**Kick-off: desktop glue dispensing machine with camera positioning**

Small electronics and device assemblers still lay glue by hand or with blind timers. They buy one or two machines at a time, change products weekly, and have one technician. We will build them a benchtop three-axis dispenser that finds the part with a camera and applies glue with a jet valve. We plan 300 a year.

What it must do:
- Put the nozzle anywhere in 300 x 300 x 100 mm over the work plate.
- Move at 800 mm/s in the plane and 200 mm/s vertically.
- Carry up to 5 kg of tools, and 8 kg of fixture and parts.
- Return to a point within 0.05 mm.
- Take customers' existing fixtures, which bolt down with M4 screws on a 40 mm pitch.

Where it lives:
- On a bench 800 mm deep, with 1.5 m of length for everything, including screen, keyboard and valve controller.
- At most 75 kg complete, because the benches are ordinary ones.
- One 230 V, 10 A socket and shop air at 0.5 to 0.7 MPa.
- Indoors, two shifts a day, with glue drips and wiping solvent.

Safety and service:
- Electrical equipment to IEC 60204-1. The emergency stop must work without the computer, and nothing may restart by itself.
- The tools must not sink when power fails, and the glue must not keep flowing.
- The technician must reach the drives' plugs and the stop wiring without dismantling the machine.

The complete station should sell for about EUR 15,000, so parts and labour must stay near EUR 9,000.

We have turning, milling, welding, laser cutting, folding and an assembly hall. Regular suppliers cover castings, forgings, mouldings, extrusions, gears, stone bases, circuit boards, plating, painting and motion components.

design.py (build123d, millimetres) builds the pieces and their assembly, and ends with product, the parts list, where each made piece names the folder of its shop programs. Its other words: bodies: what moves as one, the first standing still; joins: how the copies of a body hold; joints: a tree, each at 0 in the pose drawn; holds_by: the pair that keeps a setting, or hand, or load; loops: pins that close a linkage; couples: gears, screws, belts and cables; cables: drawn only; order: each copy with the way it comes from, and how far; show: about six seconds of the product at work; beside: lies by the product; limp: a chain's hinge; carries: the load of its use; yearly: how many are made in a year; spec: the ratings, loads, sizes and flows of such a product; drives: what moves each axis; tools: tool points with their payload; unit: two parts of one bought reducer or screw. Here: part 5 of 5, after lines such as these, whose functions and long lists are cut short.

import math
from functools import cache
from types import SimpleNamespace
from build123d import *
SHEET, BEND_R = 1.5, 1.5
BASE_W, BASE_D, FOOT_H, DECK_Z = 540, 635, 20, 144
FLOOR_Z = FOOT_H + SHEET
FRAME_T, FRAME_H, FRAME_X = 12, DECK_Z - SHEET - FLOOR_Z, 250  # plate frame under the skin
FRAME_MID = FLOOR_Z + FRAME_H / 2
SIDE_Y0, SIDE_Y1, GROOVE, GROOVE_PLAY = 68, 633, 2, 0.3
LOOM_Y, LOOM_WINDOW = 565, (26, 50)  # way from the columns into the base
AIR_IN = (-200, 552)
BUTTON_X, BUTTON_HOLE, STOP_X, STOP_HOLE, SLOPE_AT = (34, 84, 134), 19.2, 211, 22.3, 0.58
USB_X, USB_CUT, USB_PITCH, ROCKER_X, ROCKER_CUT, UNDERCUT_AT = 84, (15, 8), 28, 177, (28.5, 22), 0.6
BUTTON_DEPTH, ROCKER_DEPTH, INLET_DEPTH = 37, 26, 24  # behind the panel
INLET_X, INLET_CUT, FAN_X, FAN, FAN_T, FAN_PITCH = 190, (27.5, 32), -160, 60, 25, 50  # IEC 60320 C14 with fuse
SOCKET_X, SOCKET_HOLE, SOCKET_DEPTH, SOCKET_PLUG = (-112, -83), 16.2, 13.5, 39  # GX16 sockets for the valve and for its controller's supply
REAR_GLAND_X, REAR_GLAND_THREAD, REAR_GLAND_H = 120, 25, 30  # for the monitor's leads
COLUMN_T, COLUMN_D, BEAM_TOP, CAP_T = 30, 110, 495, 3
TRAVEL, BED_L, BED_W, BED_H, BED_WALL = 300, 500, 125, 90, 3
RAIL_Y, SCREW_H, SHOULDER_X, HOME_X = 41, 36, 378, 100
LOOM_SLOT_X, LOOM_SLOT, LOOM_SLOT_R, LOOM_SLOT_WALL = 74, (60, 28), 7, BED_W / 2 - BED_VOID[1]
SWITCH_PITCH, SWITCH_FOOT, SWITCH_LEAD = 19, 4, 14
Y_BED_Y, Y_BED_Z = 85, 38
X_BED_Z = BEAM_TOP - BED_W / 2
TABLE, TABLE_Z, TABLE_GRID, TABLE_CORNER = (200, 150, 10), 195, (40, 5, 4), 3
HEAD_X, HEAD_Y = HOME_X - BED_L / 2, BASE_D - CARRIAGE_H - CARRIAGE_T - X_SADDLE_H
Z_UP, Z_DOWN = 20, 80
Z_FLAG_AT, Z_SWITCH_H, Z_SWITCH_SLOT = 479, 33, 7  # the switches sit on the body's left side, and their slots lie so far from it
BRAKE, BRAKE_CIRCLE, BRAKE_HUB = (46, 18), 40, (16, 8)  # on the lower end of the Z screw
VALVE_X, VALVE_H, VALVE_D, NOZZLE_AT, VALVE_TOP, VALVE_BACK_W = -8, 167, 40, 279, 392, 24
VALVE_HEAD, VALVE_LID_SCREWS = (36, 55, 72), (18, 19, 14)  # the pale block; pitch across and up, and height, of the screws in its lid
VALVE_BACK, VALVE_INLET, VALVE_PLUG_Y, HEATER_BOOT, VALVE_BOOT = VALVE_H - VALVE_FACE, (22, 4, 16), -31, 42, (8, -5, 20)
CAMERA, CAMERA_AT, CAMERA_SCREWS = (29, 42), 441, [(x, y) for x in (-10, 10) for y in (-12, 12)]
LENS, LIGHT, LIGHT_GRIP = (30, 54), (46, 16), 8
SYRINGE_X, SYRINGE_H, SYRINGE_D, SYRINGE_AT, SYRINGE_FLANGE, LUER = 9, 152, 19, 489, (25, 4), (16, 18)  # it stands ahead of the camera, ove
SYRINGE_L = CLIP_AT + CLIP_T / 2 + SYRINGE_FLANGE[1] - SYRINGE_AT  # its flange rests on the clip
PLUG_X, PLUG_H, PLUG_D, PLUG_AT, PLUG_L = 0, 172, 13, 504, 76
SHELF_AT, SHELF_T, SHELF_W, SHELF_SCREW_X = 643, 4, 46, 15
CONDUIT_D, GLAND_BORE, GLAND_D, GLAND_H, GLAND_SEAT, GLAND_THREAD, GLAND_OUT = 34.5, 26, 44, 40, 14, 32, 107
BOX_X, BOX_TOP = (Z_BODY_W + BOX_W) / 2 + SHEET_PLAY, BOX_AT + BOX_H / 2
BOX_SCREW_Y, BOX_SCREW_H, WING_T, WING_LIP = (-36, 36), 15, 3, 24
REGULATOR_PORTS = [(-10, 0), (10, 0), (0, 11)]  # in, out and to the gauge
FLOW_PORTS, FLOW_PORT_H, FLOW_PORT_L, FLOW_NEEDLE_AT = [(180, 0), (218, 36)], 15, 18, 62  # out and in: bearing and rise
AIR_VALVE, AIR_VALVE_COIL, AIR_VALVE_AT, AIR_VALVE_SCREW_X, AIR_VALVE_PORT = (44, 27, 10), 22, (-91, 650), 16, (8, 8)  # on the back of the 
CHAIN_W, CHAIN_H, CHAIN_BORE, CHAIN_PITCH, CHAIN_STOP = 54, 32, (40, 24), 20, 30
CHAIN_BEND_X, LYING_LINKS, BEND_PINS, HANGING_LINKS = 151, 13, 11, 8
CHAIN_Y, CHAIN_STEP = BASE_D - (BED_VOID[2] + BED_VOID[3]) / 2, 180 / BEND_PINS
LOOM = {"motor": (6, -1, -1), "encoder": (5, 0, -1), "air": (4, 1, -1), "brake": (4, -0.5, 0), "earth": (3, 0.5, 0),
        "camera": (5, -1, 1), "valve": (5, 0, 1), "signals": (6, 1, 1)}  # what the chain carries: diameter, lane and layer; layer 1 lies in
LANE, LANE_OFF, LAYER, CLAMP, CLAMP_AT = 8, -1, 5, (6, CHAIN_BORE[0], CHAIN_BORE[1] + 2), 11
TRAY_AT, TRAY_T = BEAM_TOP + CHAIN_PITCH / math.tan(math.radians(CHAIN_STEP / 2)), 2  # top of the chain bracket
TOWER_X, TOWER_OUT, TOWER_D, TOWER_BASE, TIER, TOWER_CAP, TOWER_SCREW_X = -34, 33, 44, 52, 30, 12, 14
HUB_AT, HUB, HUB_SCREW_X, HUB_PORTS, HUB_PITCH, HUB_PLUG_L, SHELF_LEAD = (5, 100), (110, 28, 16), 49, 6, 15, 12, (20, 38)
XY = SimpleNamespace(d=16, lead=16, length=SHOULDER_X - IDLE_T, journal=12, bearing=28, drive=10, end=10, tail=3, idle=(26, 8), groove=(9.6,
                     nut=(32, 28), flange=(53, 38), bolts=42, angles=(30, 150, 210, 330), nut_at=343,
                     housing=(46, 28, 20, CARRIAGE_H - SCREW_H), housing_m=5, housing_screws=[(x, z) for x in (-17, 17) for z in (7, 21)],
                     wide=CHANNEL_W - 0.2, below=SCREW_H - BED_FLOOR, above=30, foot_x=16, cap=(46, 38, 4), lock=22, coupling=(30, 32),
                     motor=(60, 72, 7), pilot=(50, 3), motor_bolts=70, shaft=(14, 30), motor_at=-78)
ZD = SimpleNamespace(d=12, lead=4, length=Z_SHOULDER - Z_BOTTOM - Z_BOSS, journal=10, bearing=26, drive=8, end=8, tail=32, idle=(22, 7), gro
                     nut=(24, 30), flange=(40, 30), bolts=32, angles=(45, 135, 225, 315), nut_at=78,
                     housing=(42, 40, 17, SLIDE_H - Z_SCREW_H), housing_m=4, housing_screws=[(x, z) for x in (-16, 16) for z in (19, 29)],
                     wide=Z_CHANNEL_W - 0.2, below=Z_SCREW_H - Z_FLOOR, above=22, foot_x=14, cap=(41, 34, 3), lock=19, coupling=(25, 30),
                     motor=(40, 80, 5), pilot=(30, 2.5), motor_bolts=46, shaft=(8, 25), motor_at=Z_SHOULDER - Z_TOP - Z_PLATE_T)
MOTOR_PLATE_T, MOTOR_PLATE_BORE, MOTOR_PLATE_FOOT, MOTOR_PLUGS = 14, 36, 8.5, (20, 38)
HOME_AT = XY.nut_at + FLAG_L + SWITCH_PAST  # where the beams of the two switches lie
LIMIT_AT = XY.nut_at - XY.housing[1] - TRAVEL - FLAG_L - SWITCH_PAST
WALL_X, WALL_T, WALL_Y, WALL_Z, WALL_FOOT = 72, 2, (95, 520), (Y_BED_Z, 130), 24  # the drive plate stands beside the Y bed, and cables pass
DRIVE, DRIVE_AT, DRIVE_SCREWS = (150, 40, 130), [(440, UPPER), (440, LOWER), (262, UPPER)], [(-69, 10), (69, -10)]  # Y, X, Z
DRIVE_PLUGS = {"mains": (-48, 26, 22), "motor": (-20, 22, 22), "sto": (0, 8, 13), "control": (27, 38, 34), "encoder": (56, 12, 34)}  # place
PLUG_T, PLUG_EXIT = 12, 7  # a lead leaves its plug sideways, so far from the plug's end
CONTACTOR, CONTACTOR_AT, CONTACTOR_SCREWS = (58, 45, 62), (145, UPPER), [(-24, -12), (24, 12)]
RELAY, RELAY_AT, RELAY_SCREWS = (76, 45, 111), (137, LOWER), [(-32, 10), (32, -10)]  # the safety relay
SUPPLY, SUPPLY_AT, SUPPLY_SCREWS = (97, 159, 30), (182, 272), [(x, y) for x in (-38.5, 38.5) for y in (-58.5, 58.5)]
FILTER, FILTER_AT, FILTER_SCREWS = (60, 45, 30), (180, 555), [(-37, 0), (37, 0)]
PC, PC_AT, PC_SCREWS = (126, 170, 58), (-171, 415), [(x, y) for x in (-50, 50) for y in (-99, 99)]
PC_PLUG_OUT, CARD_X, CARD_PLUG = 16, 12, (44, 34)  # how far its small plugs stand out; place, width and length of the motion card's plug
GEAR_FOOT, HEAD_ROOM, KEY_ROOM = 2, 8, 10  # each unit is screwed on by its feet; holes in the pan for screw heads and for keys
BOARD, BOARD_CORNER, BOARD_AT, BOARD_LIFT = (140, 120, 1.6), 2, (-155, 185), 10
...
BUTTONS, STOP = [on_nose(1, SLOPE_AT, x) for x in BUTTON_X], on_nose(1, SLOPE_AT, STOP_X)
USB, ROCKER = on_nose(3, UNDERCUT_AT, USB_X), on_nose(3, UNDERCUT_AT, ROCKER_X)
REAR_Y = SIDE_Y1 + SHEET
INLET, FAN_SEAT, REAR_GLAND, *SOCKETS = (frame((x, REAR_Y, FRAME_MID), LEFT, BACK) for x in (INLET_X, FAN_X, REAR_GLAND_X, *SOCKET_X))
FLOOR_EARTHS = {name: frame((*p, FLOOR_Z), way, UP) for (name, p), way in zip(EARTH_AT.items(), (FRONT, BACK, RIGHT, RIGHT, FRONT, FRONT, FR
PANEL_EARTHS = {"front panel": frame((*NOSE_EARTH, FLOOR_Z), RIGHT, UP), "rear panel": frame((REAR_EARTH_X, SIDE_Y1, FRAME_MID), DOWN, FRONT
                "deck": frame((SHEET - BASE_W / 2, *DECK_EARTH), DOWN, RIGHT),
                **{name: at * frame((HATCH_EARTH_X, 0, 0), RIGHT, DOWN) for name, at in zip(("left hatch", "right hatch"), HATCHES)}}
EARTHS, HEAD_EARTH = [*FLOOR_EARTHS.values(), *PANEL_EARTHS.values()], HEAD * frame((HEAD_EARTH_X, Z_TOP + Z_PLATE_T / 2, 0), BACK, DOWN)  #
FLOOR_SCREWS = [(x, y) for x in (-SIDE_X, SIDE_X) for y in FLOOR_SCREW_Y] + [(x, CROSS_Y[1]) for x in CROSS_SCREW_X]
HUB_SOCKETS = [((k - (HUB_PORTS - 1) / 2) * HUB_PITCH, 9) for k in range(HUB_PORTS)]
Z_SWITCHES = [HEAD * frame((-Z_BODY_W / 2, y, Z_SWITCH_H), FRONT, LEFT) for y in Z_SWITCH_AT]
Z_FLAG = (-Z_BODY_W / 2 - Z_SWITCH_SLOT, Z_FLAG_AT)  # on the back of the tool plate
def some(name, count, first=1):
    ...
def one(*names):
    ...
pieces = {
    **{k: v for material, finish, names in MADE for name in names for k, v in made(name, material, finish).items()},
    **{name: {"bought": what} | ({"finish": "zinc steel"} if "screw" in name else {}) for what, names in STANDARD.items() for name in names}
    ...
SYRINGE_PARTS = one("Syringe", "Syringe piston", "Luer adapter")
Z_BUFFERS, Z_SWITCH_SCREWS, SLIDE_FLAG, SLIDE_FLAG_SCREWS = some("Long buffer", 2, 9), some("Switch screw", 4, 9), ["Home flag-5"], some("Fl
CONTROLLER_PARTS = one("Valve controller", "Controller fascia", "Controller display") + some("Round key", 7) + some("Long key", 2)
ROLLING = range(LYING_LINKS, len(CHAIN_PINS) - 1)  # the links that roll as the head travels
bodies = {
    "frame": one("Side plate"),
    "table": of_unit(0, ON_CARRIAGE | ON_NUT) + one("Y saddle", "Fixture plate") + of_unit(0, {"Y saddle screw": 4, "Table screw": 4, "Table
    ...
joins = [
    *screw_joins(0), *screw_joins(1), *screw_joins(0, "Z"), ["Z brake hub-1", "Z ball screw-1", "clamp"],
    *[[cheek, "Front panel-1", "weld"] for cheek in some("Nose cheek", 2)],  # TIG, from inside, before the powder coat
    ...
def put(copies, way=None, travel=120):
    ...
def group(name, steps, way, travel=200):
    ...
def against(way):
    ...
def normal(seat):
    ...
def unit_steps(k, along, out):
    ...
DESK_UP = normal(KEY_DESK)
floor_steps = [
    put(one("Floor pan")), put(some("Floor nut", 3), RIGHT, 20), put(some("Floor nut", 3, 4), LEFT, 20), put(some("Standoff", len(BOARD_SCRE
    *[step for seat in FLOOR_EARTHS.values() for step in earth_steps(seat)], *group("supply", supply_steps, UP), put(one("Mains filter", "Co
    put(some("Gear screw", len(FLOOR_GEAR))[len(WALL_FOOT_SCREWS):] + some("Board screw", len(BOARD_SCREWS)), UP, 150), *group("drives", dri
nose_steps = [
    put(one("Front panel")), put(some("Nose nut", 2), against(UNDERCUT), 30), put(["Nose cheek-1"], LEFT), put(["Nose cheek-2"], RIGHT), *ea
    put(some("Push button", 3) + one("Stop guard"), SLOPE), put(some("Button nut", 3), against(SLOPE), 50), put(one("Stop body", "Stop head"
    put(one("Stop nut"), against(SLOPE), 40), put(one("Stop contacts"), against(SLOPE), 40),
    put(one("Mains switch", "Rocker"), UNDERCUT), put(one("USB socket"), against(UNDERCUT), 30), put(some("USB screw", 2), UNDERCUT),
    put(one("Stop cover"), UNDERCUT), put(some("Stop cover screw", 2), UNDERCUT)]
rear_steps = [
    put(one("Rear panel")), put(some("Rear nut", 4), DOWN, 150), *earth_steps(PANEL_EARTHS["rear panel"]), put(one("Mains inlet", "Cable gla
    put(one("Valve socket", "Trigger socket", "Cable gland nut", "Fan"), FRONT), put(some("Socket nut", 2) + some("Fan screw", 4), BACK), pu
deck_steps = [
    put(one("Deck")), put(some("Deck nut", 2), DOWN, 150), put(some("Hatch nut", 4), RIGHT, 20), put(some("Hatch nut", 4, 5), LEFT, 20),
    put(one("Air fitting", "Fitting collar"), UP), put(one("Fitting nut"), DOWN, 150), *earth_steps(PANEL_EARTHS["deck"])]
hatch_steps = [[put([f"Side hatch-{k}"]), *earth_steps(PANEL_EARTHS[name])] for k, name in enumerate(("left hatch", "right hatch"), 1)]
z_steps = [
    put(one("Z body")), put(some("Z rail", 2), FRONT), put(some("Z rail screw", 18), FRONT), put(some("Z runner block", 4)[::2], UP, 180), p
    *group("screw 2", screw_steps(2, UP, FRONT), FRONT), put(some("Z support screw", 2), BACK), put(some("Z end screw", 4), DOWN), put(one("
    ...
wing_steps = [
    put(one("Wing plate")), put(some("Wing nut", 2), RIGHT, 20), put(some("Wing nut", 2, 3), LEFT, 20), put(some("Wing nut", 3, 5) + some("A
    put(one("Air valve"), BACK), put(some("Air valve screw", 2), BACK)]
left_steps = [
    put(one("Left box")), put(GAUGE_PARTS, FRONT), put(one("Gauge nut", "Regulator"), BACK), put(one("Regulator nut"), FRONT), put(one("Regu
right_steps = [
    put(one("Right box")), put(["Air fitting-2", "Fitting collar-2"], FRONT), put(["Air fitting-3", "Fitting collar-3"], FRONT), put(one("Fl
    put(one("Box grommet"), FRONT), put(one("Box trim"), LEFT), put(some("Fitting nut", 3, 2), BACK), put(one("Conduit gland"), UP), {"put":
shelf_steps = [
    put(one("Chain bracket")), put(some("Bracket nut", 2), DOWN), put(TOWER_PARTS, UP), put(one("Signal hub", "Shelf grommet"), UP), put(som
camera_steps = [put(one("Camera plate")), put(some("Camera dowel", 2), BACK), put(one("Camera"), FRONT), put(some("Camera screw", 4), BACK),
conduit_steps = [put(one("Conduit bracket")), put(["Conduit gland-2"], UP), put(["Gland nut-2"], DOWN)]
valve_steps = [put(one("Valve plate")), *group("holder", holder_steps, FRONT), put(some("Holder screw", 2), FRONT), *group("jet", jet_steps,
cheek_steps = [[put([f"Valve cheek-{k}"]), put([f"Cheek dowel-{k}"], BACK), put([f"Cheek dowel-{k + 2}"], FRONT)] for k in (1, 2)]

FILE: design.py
tool_steps = [
    put(one("Tool plate")), put(SLIDE_FLAG, BACK), put(SLIDE_FLAG_SCREWS, BACK), *group("camera", camera_steps, FRONT), put(some("Camera plate screw", 2), FRONT),
    *group("left cheek", cheek_steps[0], FRONT), *group("right cheek", cheek_steps[1], FRONT), put(one("Syringe clip"), FRONT), put(some("Cheek screw", 4) + some("Clip screw", 2), BACK),
    *group("syringe", [put(SYRINGE_PARTS[:2]), put(SYRINGE_PARTS[2:], DOWN, 30)], UP, 160), put(one("Line plug"), UP, 160), put(one("Set screw"), LEFT), put(one("Thumb screw"), RIGHT),
    *group("valve", valve_steps, FRONT), put(some("Valve plate screw", 6), FRONT), *group("conduit bracket", conduit_steps, UP), put(some("Conduit bracket screw", 2), UP)]
desk_steps = [put(one("Monitor post")), put(some("Post nut", 4), against(DESK_UP)), put(one("Keyboard tray"), FRONT, 200), put(some("Tray screw", 4), DESK_UP)]
order = [
    *unit_steps(0, BACK, UP),
    put(["Cross member-1"], FRONT), put(["Cross member-2"], BACK), put(some("Bed screw", 4), FRONT), put(some("Bed screw", 4, 5), BACK),
    put(some("Deck bearer", 2), UP), put(some("Bearer screw", 4, 3), FRONT, 30), put(some("Bearer screw", 2) + some("Bearer screw", 2, 7), BACK, 30),
    put(["Side plate-1"], LEFT), put(["Side plate-2"], RIGHT), put(some("Frame screw", 4) + some("Column dowel", 2), LEFT), put(some("Frame screw", 4, 5) + some("Column dowel", 2, 3), RIGHT),
    *group("floor", floor_steps, DOWN), put(some("Floor screw", len(FLOOR_SCREWS)) + some("Foot", 4), DOWN), put(some("Foot screw", 4), DOWN),
    *group("nose", nose_steps, FRONT), put(some("Nose screw", 4), DOWN), *group("rear", rear_steps, BACK), put(some("Rear screw", 4), BACK),
    put(one("Left column"), LEFT), put(some("Column screw", 4), LEFT), *group("X unit", unit_steps(1, RIGHT, FRONT), RIGHT, 600), put(some("Bed screw", 4, 9), LEFT),
    put(one("Right column"), RIGHT), put(some("Column screw", 4, 5) + some("Bed screw", 4, 13), RIGHT), put(one("Beam trim"), UP),
    put(one("X saddle"), FRONT, 600), put(some("X saddle screw", 4) + some("Z body dowel", 2), FRONT, 600), put(one("X cover"), FRONT, 600), put(some("X cover screw", 4), FRONT, 600),
    *group("Z unit", z_steps, FRONT, 600), put(some("Z body screw", 2), FRONT, 600), put(some("Z body screw", 2, 3), BACK, 200), {"put": Z_BUFFERS, "path": [[0, 0, 10], [0, -600, 0]]},
    *group("wing", wing_steps, BACK), put(some("Wing screw", 4), BACK, 200), *group("left box", left_steps, FRONT, 600), *group("right box", right_steps, FRONT, 600),
    put(some("Box screw", 2), LEFT), put(some("Box screw", 2, 3), RIGHT, 400), *group("shelf", shelf_steps, BACK), put(some("Bracket screw", 3), BACK, 200),
    put(["Chain anchor-1", "Cable clamp-1"], BACK), put(["Chain end-1", "Cable clamp-2"], BACK), put(some("Chain screw", 4), UP, 40),
    *[{"put": [link], "in_place": "opened"} for link in some("Chain link", len(CHAIN_PINS) - 1)],  # the chain comes in one length, and snaps onto its two ends
    *group("tools", tool_steps, FRONT, 600), put(some("Tool screw", 6), FRONT, 600),
    put(some("Column cap", 2), UP, 40), put(one("Motor lid", "Cable clip"), RIGHT), put(some("Lid screw", 3) + one("Cable clip screw"), RIGHT),
    {"group": "deck", "steps": deck_steps}, {"put": ["@deck"], "path": [[0, 0, DECK_Z - FOOT_H + 2], [0, -BASE_D - 20, 0]]},
    put(some("Deck screw", 3), LEFT), put(some("Deck screw", 3, 4), RIGHT), put(some("Deck screw", 2, 7), UP),
    put(one("Y saddle") + some("Cover block", 2), UP), put(some("Y saddle screw", 4) + some("Table dowel", 2), UP), put(one("Y cover"), UP), put(some("Y cover screw", 4), UP),
    put(one("Fixture plate"), UP), put(some("Table screw", 4), UP),
    *group("left hatch", hatch_steps[0], LEFT), put(some("Hatch screw", 4), LEFT), *group("right hatch", hatch_steps[1], RIGHT), put(some("Hatch screw", 4, 5), RIGHT),
    put(one("Arm bracket", "Inner link", "Outer link", "Arm head"), RIGHT), put(some("Arm screw", 4), RIGHT, 300), {"put": one("Cable tie"), "in_place": "tied"},
    *group("desk", desk_steps, FRONT, 400), put(some("Post washer", 4), FRONT, 400), put(some("Post screw", 4), FRONT, 400), put(one("Monitor", "Screen"), FRONT, 400), put(some("Monitor screw", 4), BACK, 400),
    put(one("Keyboard", "Mouse"), DESK_UP, 40), put(CONTROLLER_PARTS, LEFT), put(one("Valve plug", "Trigger plug"), BACK),
]

# ---------------------------------------------------------------- cables
# In the base they are tied to adhesive mounts, which aren't drawn
def lay(body, radius, *corners):
    """A run on one body, from corner to corner; each corner is rounded to that radius, or as far as its legs allow."""
    points = [Vector(*p) for p in corners]
    legs = [b - a for a, b in zip(points, points[1:])]
    ways = [leg.normalized() for leg in legs]
    halves = [0, *(math.radians(a.get_angle(b)) / 2 for a, b in zip(ways, ways[1:])), 0]
    room = [(leg.length - 0.2) / max(math.tan(a) + math.tan(b), 0.01) for leg, a, b in zip(legs, halves, halves[1:])]
    knots = [(points[0], ways[0])]
    for p, before, after, half, *fits in zip(points[1:], ways, ways[1:], halves[1:], room, room[1:]):
        r = min(radius, *fits)
        middle = p + (after - before).normalized() * r * (1 / math.cos(half) - 1)
        knots += [(p - before * r * math.tan(half), before), (middle, (before + after).normalized()), (p + after * r * math.tan(half), after)]
    return [[body, list(p), list(way)] for p, way in [*knots, (points[-1], ways[-1])]]


def cable(d, finish, *runs):
    return {"d": d, "finish": finish, "through": [knot for run in runs for knot in run]}


def wire(body, d, finish, *corners):
    return cable(d, finish, lay(body, TIGHTEST * d, *corners))


def at(seat, x=0, y=0, z=0):
    return tuple((seat * Pos(x, y, z)).position)


def into_drive(axis, plug, side, reach, shift=0):
    """The last two corners of a lead that enters that side of a plug of the axis's drive."""
    (y, z), (place, length, proud) = DRIVE_AT["YXZ".index(axis)], DRIVE_PLUGS[plug]
    end = Vector(WALL_X + DRIVE[2] + proud - PLUG_EXIT, y + place + shift + side[1] * length / 2, z + side[2] * PLUG_T / 2)
    return tuple(end + Vector(side) * reach), tuple(end)


def through_lobby(plug, shift=0):
    """Under the Y bed, up behind the supply and over it to a plug of the Z drive."""
    below, end = into_drive("Z", plug, DOWN, 28, shift)
    return (100, end[1], UNDER_BED), (102, end[1], below[2]), below, end


def from_unit(face, y, z, x):
    """From a terminal in the front of contactor or safety relay."""
    return (face, y, z), (x, y, z)


def from_card(k, y):
    x, front = PC_AT[0] + CARD_X + 10 * k, PC_AT[1] - PC[1] / 2 - CARD_PLUG[1]
    return (x, front, UNDER_BED), (x, y, UNDER_BED)


def from_switch(unit, at_, y, *xs):
    """From the foot of a switch, along its bed."""
    return [at(unit, x, y, SWITCH_LEAD_Z) for x in (SHOULDER_X - at_ + math.copysign(3.5, xs[0] - BED_L / 2), *xs)]


def up_z_body(start, back, turn, x, y):
    """From beside the Z body, round the back of the head and up through the shelf's grommet."""
    way = at(BRACKET, SHELF_LEAD[0] + x, SHELF_LEAD[1] + y)[:2]
    side, low = HEAD_X + Z_FLAG[0], HEAD_Y - back
    return *start, (side, low, start[-1][2]), (side, low, turn), (side, way[1], turn), (*way, turn), (*way, TRAY_AT + 18)


def into_board(plug, z, side=0):
    x, y = shifted([BOARD_PLUGS[plug]], BOARD_AT)[0]
    return (x + side, y, z), (x + side, y, FOOT_H + BOARD_LIFT + BOARD[2] + 7)


def from_terminal(name, x, side=0):
    x0, y = shifted([BOARD_TERMINALS[name]], BOARD_AT)[0]
    return (x0 + 5, y - side, TERMINAL_Z), (x, y - side, TERMINAL_Z)


def into_computer(x, end, reach):
    """end is -1 for its front and 1 for its back."""
    y = PC_AT[1] + end * (PC[1] / 2 + PC_PLUG_OUT)
    return (x, y + end * reach, PC_PLUG_Z), (x, y, PC_PLUG_Z)


def from_supply(x, z):
    return (x, SUPPLY_TERMINAL_Y, FLOOR_Z + GEAR_FOOT + SUPPLY[2]), (x, SUPPLY_TERMINAL_Y, z)


def from_lug(seat, reach):
    return at(seat, 16, 0, 2.5), at(seat, 16 + reach, 0, 2.5)


def from_button(seat, lane, plug):
    _, y, z = at(seat, z=-lane)
    top, end = into_board(plug, z)
    return wire("frame", 3, GREY_WIRE, at(seat, z=-BUTTON_DEPTH), at(seat, z=-lane), (top[0], y, z), top, end)


def to_head(name, finish, in_base, on_head, *beyond):
    """From the base up the left column, along the X bed, out through its slot and through the drag chain."""
    d, lane, layer = LOOM[name]
    low, y, x, z = LOOM_Y + 3 + 7 * lane, CHAIN_Y + LANE_OFF + LANE * lane, -FRAME_X - COLUMN_T / 2 - 4.2 * layer, X_BED_Z + 47 + 4.5 * layer
    slot, level = LOOM_SLOT_X - BED_L / 2 - 3.5 * layer, BEAM_TOP + CHAIN_H / 2 + LAYER * layer
    climb = [(x, low, LOOM_Z[layer]), (x, low, 160), (x, y, 300), (x, y, z), (slot - 12, y, z), (slot + 14, y, level), (CHAIN_BEND_X - CHAIN_PITCH / 2, y, level)]
    links = [[f"link {pin}", list(at(CHAIN_PINS[pin], CHAIN_PITCH / 2, y - CHAIN_Y, LAYER * layer)), list(Plane(CHAIN_PINS[pin]).x_dir)] for pin in ROLLING]
    start = at(CHAIN_PINS[-1], CHAIN_PITCH / 2, y - CHAIN_Y, LAYER * layer)
    return cable(d, finish, lay("frame", TIGHTEST * d, *in_base(low, LOOM_Z[layer])[::-1], *climb), links, lay("head", TIGHTEST * d, start, *on_head(*start[1:])), *beyond)


def in_conduit(dx=0, dy=0):
    """The loop from the right box to the tool plate, for a strand that leaves the lower gland so far off its middle."""
    knots, across, way = [], Vector(dx, dy, 0), Vector(DOWN)
    for body, p, heading in CONDUIT[::-1]:
        before, way = way, Vector(*heading).normalized()
        across -= (before + way) * (across.dot(way) / (1 + before.dot(way)))
        knots.append([body, list(Vector(*p) + across), list(way)])
    return knots[::-1]


def into_conduit(strand, z):
    x, y, _ = in_conduit(*STRANDS[strand])[0][1]
    return (x, y, z), (x, y, BOX_TOP)


def out_of_conduit(strand, z):
    return at(GLANDS[1], *STRANDS[strand]), at(GLANDS[1], *STRANDS[strand], z - SHELF_AT)


TIGHTEST, LOOSE = 3.3, 70  # bend radius: in diameters for a tied cable, in mm for a hanging one
BLACK_WIRE, GREY_WIRE, MOTOR_WIRE, ENCODER_WIRE, AIR = "black rubber", "grey plastic", "#d86a14 plastic", "#4a4f58 plastic", "#2a52c8 plastic"
EARTH_WIRE, CLEAR_TUBE = "#7aa81e plastic", "#c5c9cc plastic"
UNDER_BED, ON_FLOOR, TERMINAL_Z, PC_PLUG_Z, OVER_DRIVES, LOOM_Z = FLOOR_Z + 10, FLOOR_Z + 2, FOOT_H + 15, FLOOR_Z + 31, 134, {1: 66, 0: 72, -1: 78}
SUPPLY_TERMINAL_Y, INLET_Y, SOCKET_Y = SUPPLY_AT[1] - SUPPLY[1] / 2 + 10, REAR_Y - INLET_DEPTH, REAR_Y - SOCKET_DEPTH
FILTER_TOP, CONTACTOR_FACE, RELAY_FACE, SWITCH_LEAD_Z = FLOOR_Z + FILTER[2], WALL_X + CONTACTOR[2], WALL_X + RELAY[2], SCREW_H + XY.above + 1.6
RELAY_FRONT, RELAY_REAR, RELAY_TOP = RELAY_AT[0] - RELAY[0] / 2, RELAY_AT[0] + RELAY[0] / 2, RELAY_AT[1] + RELAY[1] / 2
Y_PLUGS, X_PLUGS = ([at(seat, x, XY.motor[0] / 2 + 6, XY.motor_at - MOTOR_PLUGS[1]) for x in (-11, 11)] for seat in XY_SCREWS)
Z_PLUGS = [at(Z_SCREW, ZD.motor[0] / 2 + 12, 0, ZD.motor_at + z) for z in (-14, -30)]
HUB_PLUGS = [BRACKET * Pos(*HUB_AT) * seat * Pos(0, 0, HUB_PLUG_L) for seat in on(FRONT, -HUB[1] / 2, HUB_SOCKETS)]  # air valve, tower twice, Z home, Z limit, light
VALVE_MOUTHS = [AIR_VALVE_SEAT * seat * Pos(0, 0, AIR_VALVE_PORT[1]) for seat in AIR_VALVE_MOUTHS]
AIR_PORTS = [at(REGULATOR, *p, -38) for p in REGULATOR_PORTS]
LIGHT_PLUG, COIL = at(CAMERA_SEAT, 19, 3, LIGHT_GRIP - CAMERA[1] / 2 - LENS[1]), (-115, 603, 27)  # the spare length hangs in a coil: x, z, radius
STRANDS = {"valve": (-7, 0), "camera": (5, 6), "light": (4, -5), "sensor": (-7, 4)}
CONDUIT = [("head", at(GLANDS[0], z=GLAND_SEAT), UP), ("head", at(GLANDS[0], z=GLAND_H), UP), ("head", (-76, 486, 784), (-9, 0.6, 4.4)), ("head", (-125, 488, 799), (-1, 0, 0.05)),
           ("head", (-249, 491, 777), (-9.7, 0, -2.3)), ("head", (-278, 480, 768), (-7, -7, -2.4)), ("slide", (-278, 417, 757), (7, -7, -1.6)),
           ("slide", (-249, 405, 753), (1, 0, -0.1)), ("slide", (-205, 405, 748), (1, 0, -0.12)), ("slide", (-166, 405, 728), (6.7, 0, -7.5)),
           ("slide", at(GLANDS[1], z=GLAND_H), DOWN), ("slide", at(GLANDS[1], z=GLAND_SEAT), DOWN)]
P_CLIP_X = FRAME_X + COLUMN_T + P_CLIP_H
MONITOR_SOCKETS = [at(SCREEN_SEAT, x, -MONITOR_BACK[1] / 2, MONITOR_BACK[2] / 2) for x in (-75, -8, 0)]
SENSOR_LEAD = [(-172, 355, VALVE_TOP + VALVE_HEAD[1]), (-174, 355, 464), (-180, 355, 494), (-176, 385, 560)]
# Rails
#   230 V, 6.3 A: inlet with fuse > filter > rocker > 24 V supply, and > contactor > three servo drives (1.6 A each, 5.8 A peak).
#   Earth: inlet > floor pan and rear panel; floor pan > front panel, deck, both hatches and head, each by a wire and studs of its own. Supply, drives and motors: a core in their leads.
#   24 V, 6.5 A from the supply, its 0 V bonded to earth (PELV): computer and monitor 2 A; IO board 1.3 A behind a 2 A fuse; valve controller and heater 2.5 A behind a 3.15 A fuse.
#   SAFE, 24 V, 0.5 A: the board's 24 V through a contact of the safety relay. It feeds contactor coil, brake, air valve and trigger coupler, and doesn't leave the machine.
# Stop circuit
#   Each NC contact of the stop button is one channel of the safety relay. It drops SAFE and both STO inputs of all drives, whose dynamic brakes then stop the motors.
#   It pulls in again only when the reset button is pressed and let go, and only if the contactor's mirror contact shows it open. The computer reads SAFE, and has no part in this.
# Drivers and inputs
#   Y, X and Z motor and encoder: each its own drive, by a 6 mm lead (4 x 0.75 mm2) and a 5 mm lead; the drives take pulses from the computer's motion card, and give it their alarms.
#   Z brake: a relay on the board that the Z drive's brake output holds, so that it opens only while that drive has torque; it has a 4 mm lead of its own.
#   Purge, reset and start buttons, Y and X home and limit switches: board inputs. Fan: the board's 24 V.
#   Z home and limit switch, signal tower (two ports), air valve and ring light: the hub on the head, by the signal lead to the board, which dims and strobes the light by pulses.
#   Camera: the computer, with power over its network lead.
#   Jet valve and heater: the valve controller, through the valve socket; its fused 24 V and the board's potential-free trigger reach it by the trigger socket.
#   Monitor: 24 V, video and USB from the computer, in one sleeve. The mains cord and the shop's air hose are the user's.
# Air: deck fitting > regulator and gauge > air valve > upper outlet > flow valve > syringe. At rest, after a stop and without mains the air valve vents the syringe,
# and feeds the lower outlet, which is shut until a tube is put in. Glue: syringe > jet valve > nozzle.
cables = [
    # mains
    wire("frame", 6, BLACK_WIRE, (INLET_X, INLET_Y, FRAME_MID), (INLET_X, 565, FRAME_MID), (INLET_X, 565, FILTER_TOP)),
    wire("frame", 6, BLACK_WIRE, (ROCKER_X, 541, FILTER_TOP), (ROCKER_X, 541, OVER_DRIVES), (ROCKER_X, 140, OVER_DRIVES), at(ROCKER, z=-ROCKER_DEPTH - 40), at(ROCKER, z=-ROCKER_DEPTH)),
    wire("frame", 5, BLACK_WIRE, at(ROCKER, -9, 0, -ROCKER_DEPTH), at(ROCKER, -9, 0, -75), *from_unit(CONTACTOR_FACE, 124, 108, 164)[::-1]),
    wire("frame", 5, BLACK_WIRE, at(ROCKER, 9, 0, -ROCKER_DEPTH), at(ROCKER, 9, 0, -75), (217, 130, 84), (220, 170, 75), *from_supply(210, 75)[::-1]),
    wire("frame", 5, BLACK_WIRE, *from_unit(CONTACTOR_FACE, 168, 109, 217), (217, 196, 122), (217, 335, 122), *into_drive("Y", "mains", FRONT, 20)),
    wire("frame", 5, BLACK_WIRE, *from_unit(CONTACTOR_FACE, 161, 90, 196), (196, 191, 78), (196, 330, 78), (217, 345, 70), *into_drive("X", "mains", FRONT, 14)),
    wire("frame", 5, BLACK_WIRE, *from_unit(CONTACTOR_FACE, 168, 99, 217), *into_drive("Z", "mains", FRONT, 8)),
    # earth
    wire("frame", 3, EARTH_WIRE, (INLET_X - 8, INLET_Y, 72), (INLET_X - 8, 580, 72), (140, 548, 64), at(FLOOR_EARTHS["inlet"], 28, 0, 40), *from_lug(FLOOR_EARTHS["inlet"], 12)[::-1]),
    wire("frame", 3, EARTH_WIRE, (INLET_X, INLET_Y + 10, FRAME_MID - INLET_CUT[1] / 2), (INLET_X, INLET_Y + 10, 42), *from_lug(PANEL_EARTHS["rear panel"], 23)[::-1]),
    wire("frame", 3, EARTH_WIRE, *from_lug(FLOOR_EARTHS["front panel"], 14), (-90, 104, 50), (-114, 64, 50), *from_lug(PANEL_EARTHS["front panel"], 18)[::-1]),
    wire("frame", 3, EARTH_WIRE, *from_lug(FLOOR_EARTHS["deck"], 24), (-259, 100, 46), *from_lug(PANEL_EARTHS["deck"], 20)[::-1]),
    *[wire("frame", 3, EARTH_WIRE, *from_lug(PANEL_EARTHS[name], 20), (x, 230, 115), (x, 330, 115), (x, 330, 60), (x, 235, 60), *from_lug(FLOOR_EARTHS[name], 29)[::-1])
      for name, x in (("left hatch", -259), ("right hatch", 259))],  # with a loop, so that a hatch can be laid down
    wire("frame", 3, EARTH_WIRE, *from_lug(FLOOR_EARTHS["0 V"], 25), (150, 181, 66), *from_supply(172, 66)[::-1]),
    # stop circuit
    *[wire("frame", 3, GREY_WIRE, at(STOP, x, 0, -45), at(STOP, x, 0, -60), *from_unit(RELAY_FACE, y, 69, STOP_X + x)[::-1]) for x, y in ((-4, 118), (2, 126))],
    wire("frame", 3, GREY_WIRE, at(BUTTONS[1], 3, 3, -BUTTON_DEPTH), at(BUTTONS[1], 3, 3, -44), (110, 80, 77), (110, RELAY_FRONT, 77)),
    wire("frame", 4, GREY_WIRE, (158, 129.5, RELAY_TOP), *from_unit(CONTACTOR_FACE, 129.5, 97, 158)[::-1]),
    wire("frame", 3, GREY_WIRE, (86, RELAY_REAR, 52), (86, 212, 52), (86, 212, UNDER_BED), (-74, 212, UNDER_BED), (-74, 212, 62), *into_board("safety", 62)),
    wire("frame", 3, GREY_WIRE, *from_unit(RELAY_FACE, 150, 76, 207), (207, 185, 89), *into_drive("Z", "sto", DOWN, 11)),
    wire("frame", 3, GREY_WIRE, *into_drive("Z", "sto", UP, 11)[::-1], *into_drive("Y", "sto", UP, 11)),
    wire("frame", 3, GREY_WIRE, into_drive("Y", "sto", DOWN, 0)[1], into_drive("X", "sto", UP, 0)[1]),
    wire("frame", 3, GREY_WIRE, *through_lobby("control", -5)[::-1], (-110, 284, UNDER_BED), (-110, 284, 56), *into_board("Z drive", 56)),
    # 24 V
    wire("frame", 4, BLACK_WIRE, *from_terminal("supply", 116), (116, 183, 72), *from_supply(150, 72)[::-1]),
    wire("frame", 4, BLACK_WIRE, *from_supply(160, 80), (110, 226, 80), (110, 226, UNDER_BED), (-76, 226, UNDER_BED), (-76, 226, 66), (-143, 226, 66), *into_computer(-143, -1, 30)),
    wire("frame", 4, BLACK_WIRE, *from_terminal("valve supply", -73.5), (-73.5, 199, 104), (-73.5, 540, 104), (SOCKET_X[1] + 2, 580, FRAME_MID + 10), (SOCKET_X[1] + 2, 604, FRAME_MID),
         (SOCKET_X[1] + 2, SOCKET_Y, FRAME_MID)),
    *[wire("frame", 1.6, finish, *from_terminal("fan", -76 + k, k), (-76 + k, from_terminal("fan", 0, k)[0][1], 116), (-85 + k, 520, 116), (FAN_X + 14 + k, 575, 108), (FAN_X + 14 + k, SIDE_Y1 - FAN_T, 108))
      for k, finish in ((-2, "red plastic"), (2, BLACK_WIRE))],
    # pulses to the drives, and the Y and X motors' leads
    wire("frame", 6, GREY_WIRE, *from_card(1, 276), *through_lobby("control", -13)),
    wire("frame", 6, GREY_WIRE, *from_card(0, 268), (118, 268, UNDER_BED), (118, 467, UNDER_BED), *into_drive("X", "control", DOWN, 21.5)),
    wire("frame", 6, GREY_WIRE, *from_card(-1, 260), (126, 260, UNDER_BED), (126, 440, UNDER_BED), (229, 440, UNDER_BED), (229, 440, 70), *into_drive("Y", "control", DOWN, 8, -13)),
    wire("frame", 6, MOTOR_WIRE, Y_PLUGS[1], (Y_PLUGS[1][0], 613, 110), (200, 613, 110), (200, 570, 110), (208, 530, OVER_DRIVES), *into_drive("Y", "motor", UP, 22)),
    wire("frame", 5, ENCODER_WIRE, Y_PLUGS[0], (Y_PLUGS[0][0], 622, 110), (209, 622, 110), (209, 570, 110), *into_drive("Y", "encoder", BACK, 30)),
    wire("frame", 6, MOTOR_WIRE, X_PLUGS[1], (263, *X_PLUGS[1][1:]), (263, X_PLUGS[1][1], 94), (217, X_PLUGS[1][1], 94), *into_drive("X", "motor", UP, 21)),
    wire("frame", 5, ENCODER_WIRE, X_PLUGS[0], (270.5, *X_PLUGS[0][1:]), (270.5, X_PLUGS[0][1], 85), (229, X_PLUGS[0][1], 85), *into_drive("X", "encoder", BACK, 22)),
    # panel, switches and computer
    *[from_button(seat, lane, plug) for seat, lane, plug in zip(BUTTONS, (48, 52, 56), ("purge", "reset", "start"))],
    wire("frame", 4, BLACK_WIRE, at(USB, z=-26), at(USB, z=-47), (-100, *at(USB, z=-47)[1:]), (-100, 110, 75), (-163, 215, 82), (-163, 250, 82), *into_computer(-163, -1, 24)),
    wire("frame", 3, GREY_WIRE, *from_switch(Y_UNIT, HOME_AT, SWITCH_LEAD, -25), (BOARD_AT[0] + BOARD_PLUGS["Y home"][0], 60, 106), *into_board("Y home", 106)),
    wire("frame", 3, GREY_WIRE, *from_switch(Y_UNIT, LIMIT_AT, 0, 522), (-95, 607, 105), (-95, 500, 108), *into_board("Y limit", 110)),
    wire("frame", 3, GREY_WIRE, *from_switch(X_UNIT, HOME_AT, SWITCH_LEAD, -17), (-267, 554.5, 88), (-222, 554.5, 88), *into_board("X home", 88)),
    wire("frame", 3, GREY_WIRE, *from_switch(X_UNIT, LIMIT_AT, 0, 508), (258, 567.4, 385), (258, 574, 300), (258, 574, 68), (225, 574, 68), (200, 574, 56), (75, 576, 56), (75, 576, ON_FLOOR), (-30, 576, ON_FLOOR),
         (-30, 258, ON_FLOOR), (-195, 258, ON_FLOOR), (-195, 258, 52), *into_board("X limit", 52)),
    wire("frame", 5, GREY_WIRE, *into_board("card", 66)[::-1], *into_computer(-133, -1, 24)),
    wire("frame", 3, GREY_WIRE, *into_board("valve", 98)[::-1], (-150, 530, 98), (SOCKET_X[1] - 8, 575, FRAME_MID + 8), (SOCKET_X[1] - 2.5, 604, FRAME_MID), (SOCKET_X[1] - 2.5, SOCKET_Y, FRAME_MID)),
    # through the drag chain
    to_head("motor", MOTOR_WIRE, lambda y, z: [(-84, y, z), (-84, 242, z), (-84, 242, UNDER_BED), *through_lobby("motor")],
            lambda y, z: [(-68, y, z), (-68, *Z_PLUGS[0][1:]), Z_PLUGS[0]]),
    to_head("encoder", ENCODER_WIRE, lambda y, z: [(-75, y, z), (-75, 318, z), (-75, 318, UNDER_BED), *through_lobby("encoder")],
            lambda y, z: [(-78, y, z), (-78, *Z_PLUGS[1][1:]), Z_PLUGS[1]]),
    to_head("brake", GREY_WIRE, lambda y, z: [(-68, y, z), (-68, 151, z), *from_terminal("brake", -68)[::-1]],
            lambda y, z: [(-86, y, z), (-95, HEAD_Y + WING_T + SHELF_LEAD[1] - 2, TRAY_AT + 18), *up_z_body([at(BRAKE_SEAT, -BRAKE[0] / 2, 0, 9), at(BRAKE_SEAT, -40, 0, 9)], 6, 527, 0, -2)[::-1]]),
    to_head("air", AIR, lambda y, z: [(AIR_IN[0], y, z), (AIR_IN[0], y, 100), (*AIR_IN, 114), (*AIR_IN, DECK_Z - 16)],
            lambda y, z: [(-70, y, z), (-90, y, z + 3), (AIR_PORTS[0][0], y, z + 3), (AIR_PORTS[0][0], 560, AIR_PORTS[0][2]), AIR_PORTS[0]]),
    to_head("earth", EARTH_WIRE, lambda y, z: [(-175, y, z), (-152, 577, z), (-152, 577, 24), *from_lug(FLOOR_EARTHS["head"], 22)[::-1]],
            lambda y, z: [(-50, y, z), (-58, y, 672), (-124, 585, 672), *from_lug(HEAD_EARTH, 17)[::-1]]),
    to_head("signals", GREY_WIRE, lambda y, z: [(-225, y, z), (-195, y, 50), (-168, y, 50), (-168, 535, 50), (-168, 503, 90), *into_board("head", 90)],
            lambda y, z: [(HEAD_X + HUB_AT[0] + HUB[0] / 2, y, z - 2)]),
    to_head("valve", BLACK_WIRE, lambda y, z: [(SOCKET_X[0], y, z), (SOCKET_X[0], 604, FRAME_MID), (SOCKET_X[0], SOCKET_Y, FRAME_MID)],
            lambda y, z: [(into_conduit("valve", z)[0][0], y, z), *into_conduit("valve", z)], in_conduit(*STRANDS["valve"]),
            lay("slide", LOOSE, *out_of_conduit("valve", 620), at(LINE_PLUG, z=PLUG_L + 12), at(LINE_PLUG, z=PLUG_L))),
    to_head("camera", BLACK_WIRE, lambda y, z: [(-205, y, z), *into_computer(-205, 1, 22)],
            lambda y, z: [(into_conduit("camera", z)[0][0], y, z), *into_conduit("camera", z)], in_conduit(*STRANDS["camera"]),
            lay("slide", LOOSE, *out_of_conduit("camera", 606), (-192, 414, 565), (-192, 414, 505), at(CAMERA_SEAT, z=48), at(CAMERA_SEAT, z=CAMERA[1] / 2 + 6))),
    # on the head
    cable(CONDUIT_D, "#1f2022 plastic", in_conduit()),  # corrugated conduit, drawn smooth
    *[wire("head", 1.6, finish, at(AIR_VALVE_SEAT, 38, -k, AIR_VALVE[2]), at(AIR_VALVE_SEAT, 38, -k, 60), at(HUB_PLUGS[0], k, 0, 12), at(HUB_PLUGS[0], k))
      for k, finish in ((-1, "red plastic"), (1, BLACK_WIRE))],
    *[wire("head", 3, GREY_WIRE, at(TOWER, TOWER_D / 2, 0, z), at(TOWER, out, 0, z), at(plug, z=12), at(plug)) for plug, out, z in ((HUB_PLUGS[1], 42, 22), (HUB_PLUGS[2], 44, 32))],
    *[wire("head", 3, GREY_WIRE, *up_z_body([at(seat, 0, -4, Z_SWITCH_SLOT)], back, turn, x, 1.4), at(plug, z=10), at(plug))
      for seat, plug, back, turn, x in zip(Z_SWITCHES, HUB_PLUGS[3:], (18, 12), (539, 533), (-2, 2))],
    cable(3, BLACK_WIRE, lay("head", 10, at(HUB_PLUGS[5]), (at(HUB_PLUGS[5])[0], 560, TRAY_AT + 4), (into_conduit("light", 0)[0][0], 560, TRAY_AT + 4), (into_conduit("light", 0)[0][0], 525, TRAY_AT + 7),
                             *into_conduit("light", TRAY_AT + 7)), in_conduit(*STRANDS["light"]),
          lay("slide", COIL[2], *out_of_conduit("light", COIL[1] - COIL[2]), *[(COIL[0] + i * COIL[2], y, COIL[1] + k * COIL[2]) for i, y, k in ((1, 408, -1), (1, 414, 1), (-1, 420, 1))],
              (COIL[0] - COIL[2], 420, 580), (*LIGHT_PLUG[:2], 550), LIGHT_PLUG)),
    cable(4, BLACK_WIRE, lay("slide", LOOSE, at(LINE_PLUG, 2), at(LINE_PLUG, 2, 0, -16), at(VALVE * BOOT_SEAT, z=VALVE_BOOT[2] + 16), at(VALVE * BOOT_SEAT, z=VALVE_BOOT[2]))),
    cable(4.5, BLACK_WIRE, lay("slide", LOOSE, at(LINE_PLUG, -3), at(LINE_PLUG, -3, 0, -16), (-200, 342, 470), (-246, 388, 364), (-215, 418, 364), (-215, 420, 462), (-240, 394, 462), (-230, 366, 376), (-312, 326, 328), at(VALVE * HEATER_SEAT, z=HEATER_BOOT + 14),
                               at(VALVE * HEATER_SEAT, z=HEATER_BOOT))),
    cable(3, BLACK_WIRE, lay("slide", LOOSE, *SENSOR_LEAD, *out_of_conduit("sensor", 610)[::-1])),  # the heater's sensor; it joins the valve's lead in the gland
    cable(7, "white plastic", lay("slide", LOOSE, *SENSOR_LEAD[1:3])),  # its marker sleeve
    # air and glue
    wire("head", 4, AIR, AIR_PORTS[2], at(REGULATOR, *REGULATOR_PORTS[2], -53), at(GAUGE, z=-53), at(GAUGE, z=-32)),
    wire("head", 4, AIR, AIR_PORTS[1], at(VALVE_MOUTHS[0], z=at(VALVE_MOUTHS[0])[2] - AIR_PORTS[1][2]), at(VALVE_MOUTHS[0])),
    wire("head", 4, AIR, at(VALVE_MOUTHS[1]), at(VALVE_MOUTHS[1], z=21), (-100, 520, 692), (-96, 545, 644.5), at(BULKHEADS[1], z=-90), at(BULKHEADS[1], z=-16)),
    wire("head", 4, AIR, at(VALVE_MOUTHS[2]), at(VALVE_MOUTHS[2], z=15), (-110, 520, 686), (-108, 534, 644), (-80, 534, 644), (-80, 496, 644), at(BULKHEADS[2], z=-41), at(BULKHEADS[2], z=-16)),
    wire("head", 4, CLEAR_TUBE, at(BULKHEADS[1], z=15), at(BULKHEADS[1], z=50), at(FLOW_VALVE * FLOW_SEATS[1], z=FLOW_PORT_L)),
    cable(4, CLEAR_TUBE, [["head", list(at(FLOW_VALVE * FLOW_SEATS[0], z=FLOW_PORT_L)), list(LEFT)], ["head", [-92, 400, 668], [-3, -9, -1.5]]],  # its loop gives the Z axis its stroke
          lay("slide", LOOSE, (-118, 335, 652), (-134, 305, 628), (-140, 325, 596), at(SYRINGE, z=SYRINGE_L + 40), at(SYRINGE, z=SYRINGE_L + 8))),
    cable(4, CLEAR_TUBE, lay("slide", LOOSE, at(SYRINGE, z=-LUER[1]), at(SYRINGE, z=-LUER[1] - 10), (-118, 366, 425), (-86, 362, 362), at(VALVE, 70, *VALVE_INLET[1:]), at(VALVE, *VALVE_INLET))),
    # to the desk and the valve controller
    cable(MONITOR_LEAD, BLACK_WIRE, lay("frame", 30, *into_computer(-135, 1, 40)[::-1], (-80, 538, UNDER_BED), (REAR_GLAND_X, 530, UNDER_BED), (REAR_GLAND_X, 580, FRAME_MID),
                                        at(REAR_GLAND, z=REAR_GLAND_H + 32), (P_CLIP_X, 696, FRAME_MID), (P_CLIP_X, 668, P_CLIP_Z), (P_CLIP_X, 600, P_CLIP_Z), (305, 574, 284)),
          [["inner link", list(at(INNER_LINK, ARM_TIE_AT + x, 0, TIED_AT)), list(Plane(INNER_LINK).x_dir)] for x in (-3, 3)],  # a loop behind the monitor lets the arm swing
          lay("desk", 30, (408, 490, 300), (396, 400, 400), *[(MONITOR_SOCKETS[0][0], y, z) for y, z in ((355, 400), (355, 322), (MONITOR_SOCKETS[0][1], 322))], MONITOR_SOCKETS[0])),
    cable(3, BLACK_WIRE, lay("desk", LOOSE, at(DESK_TOP, -42, KEYBOARD[1] - KEY_TRAY[1] - LIP_OUT + KEY_TRAY[2], 9), at(DESK_TOP, -42, -6, 9), (*MONITOR_SOCKETS[1][:2], 310), MONITOR_SOCKETS[1])),
    cable(3, BLACK_WIRE, lay("desk", LOOSE, at(DESK_TOP, MOUSE_AT[0], MOUSE_AT[1] + MOUSE[1] / 2, 8), at(DESK_TOP, MOUSE_AT[0], -6, 8), at(DESK_TOP, 54, -6, 8), at(POST, 44, -12, 276),
                             (*MONITOR_SOCKETS[2][:2], 305), MONITOR_SOCKETS[2])),
    *[cable(7, BLACK_WIRE, lay("frame", LOOSE, at(seat, z=SOCKET_PLUG + 1 - SHEET), at(seat, z=80 - x), (-200 + x / 2, 715 - x, 4), (CONTROLLER_AT[0] + x, 640 - x / 2, 4),
                               (CONTROLLER_AT[0] + x, 470, 4), *[at(CONTROLLER_SEAT, x, CONTROLLER[1] + y, 60) for y in (45, 0)])) for seat, x in zip(SOCKETS, (8, -12))],
]


# ---------------------------------------------------------------- the show
JOB = [(2, {"y": 170, "z": Z_UP}, 0.7), (6, {"y": 270}, 0.8), (2, {"y": 110}, 0.8), (2, {"z": 4 - Z_DOWN}, 0.6),
       (6, {}, 0.7), (6, {"y": 210}, 0.45), (2, {}, 0.7), (2, {"y": 110}, 0.45), (2, {"z": 0}, 0.5), (0, {"y": 0}, 0.6)]  # strides from home, other axes, seconds
ALWAYS_BENT = range(LYING_LINKS + max(strides for strides, _, _ in JOB), LYING_LINKS + BEND_PINS)


def job_moves():
    rolled, pose = 0, {"y": 0, "z": 0}
    for strides, goal, seconds in JOB:
        count = max(abs(strides - rolled), 1)
        for k in range(1, count + 1):
            now = rolled + (strides - rolled) * k // count
            move = {"x": 2 * CHAIN_PITCH * now} | {axis: at + (goal.get(axis, at) - at) * k / count for axis, at in pose.items()}
            move |= {f"chain {pin}": chain_angle(pin, now) - chain_angle(pin) for pin in ROLLING if pin not in ALWAYS_BENT}
            yield {"move": move, "seconds": seconds / count, "steady": True}
        rolled, pose = strides, pose | goal


show = list(job_moves())
NOZZLE = list(VALVE.position)
SCREW_AXES = {"y": XY_SCREWS[0], "x": XY_SCREWS[1], "z": Z_SCREW}
product = {
    "name": "Desktop vision glue dispenser",
    "yearly": 300,
    "pieces": pieces,
    "bodies": bodies,

    "joins": joins,
    "joints": [
        {"name": "y", "type": "slide", "on": "frame", "moves": "table", "at": list(CARRIAGES[0].position), "axis": list(BACK), "range": [0, TRAVEL]},
        {"name": "x", "type": "slide", "on": "frame", "moves": "head", "at": list(CARRIAGES[1].position), "axis": list(RIGHT), "range": [0, TRAVEL]},
        {"name": "z", "type": "slide", "on": "head", "moves": "slide", "at": list(SLIDE.position), "axis": list(UP), "range": [-Z_DOWN, Z_UP]},
        *[{"name": f"{axis} screw", "type": "hinge", "on": "head" if axis == "z" else "frame", "moves": f"{axis} screw", "at": list(seat.position), "axis": list(against(normal(seat)))}
          for axis, seat in SCREW_AXES.items()],
        *[{"name": name, "type": "hinge", "on": parent, "moves": child, "at": [*at, ARM_Z + k * ARM_T], "axis": list(UP), "range": list(ARM_RANGES[k]), "holds_by": one(*pair)}
          for k, (name, parent, child, at, pair) in enumerate([("arm root", "frame", "inner link", ARM_ROOT, ("Arm bracket", "Inner link")),
                                                               ("arm elbow", "inner link", "outer link", ELBOW, ("Inner link", "Outer link")),
                                                               ("arm wrist", "outer link", "desk", WRIST, ("Outer link", "Arm head"))])],
        *[{"name": f"chain {pin}", "type": "hinge", "on": f"link {pin - 1}" if pin > LYING_LINKS else "frame", "moves": f"link {pin}", "at": list(CHAIN_PINS[pin].position),
           "axis": list(FRONT), "range": [-chain_angle(pin), CHAIN_STOP - chain_angle(pin)], "limp": True} for pin in ROLLING],
    ],
    "loops": [{"between": [f"link {ROLLING[-1]}", "head"], "at": list(CHAIN_PINS[-1].position), "axis": list(FRONT)}],
    "couples": [
        {"follows": "y screw", "drive": "y", "ratio": -360 / XY.lead, "between": ["Ball screw-1", "Ball nut-1"], "unit": True},
        {"follows": "x screw", "drive": "x", "ratio": -360 / XY.lead, "between": ["Ball screw-2", "Ball nut-2"], "unit": True},
        {"follows": "z screw", "drive": "z", "ratio": -360 / ZD.lead, "between": ["Z ball screw-1", "Z ball nut-1"], "unit": True},
    ],
    # thrust is torque x 2 pi x 0.9 / lead; speed is 3000 rpm x lead
    "drives": [
        {"joint": "y", "by": ["Servo motor-1", "Servo rotor-1"], "rated": 225, "peak": 675, "speed": 800},
        {"joint": "x", "by": ["Servo motor-2", "Servo rotor-2"], "rated": 225, "peak": 675, "speed": 800},
        {"joint": "z", "by": ["Z servo motor-1", "Z servo rotor-1"], "rated": 450, "peak": 1340, "speed": 200, "brake": True},
    ],
    "tools": [{"on": "Nozzle-1", "at": NOZZLE, "payload_kg": 5}, {"on": "Fixture plate-1", "at": [0, Y_BED_Y + HOME_X, TABLE_Z], "payload_kg": 8}],
    "beside": CONTROLLER_PARTS,
    "cables": cables,
    "order": order,
    "carries": [{"on": ["Fixture plate-1"], "newtons": 80}],
    "show": show,
    "spec": {"grams": 63000, "volts": 230, "watts": 750,
             "hot": {"Jet valve-1": 45}},  # the heater only warms a cold glue to thin it
}
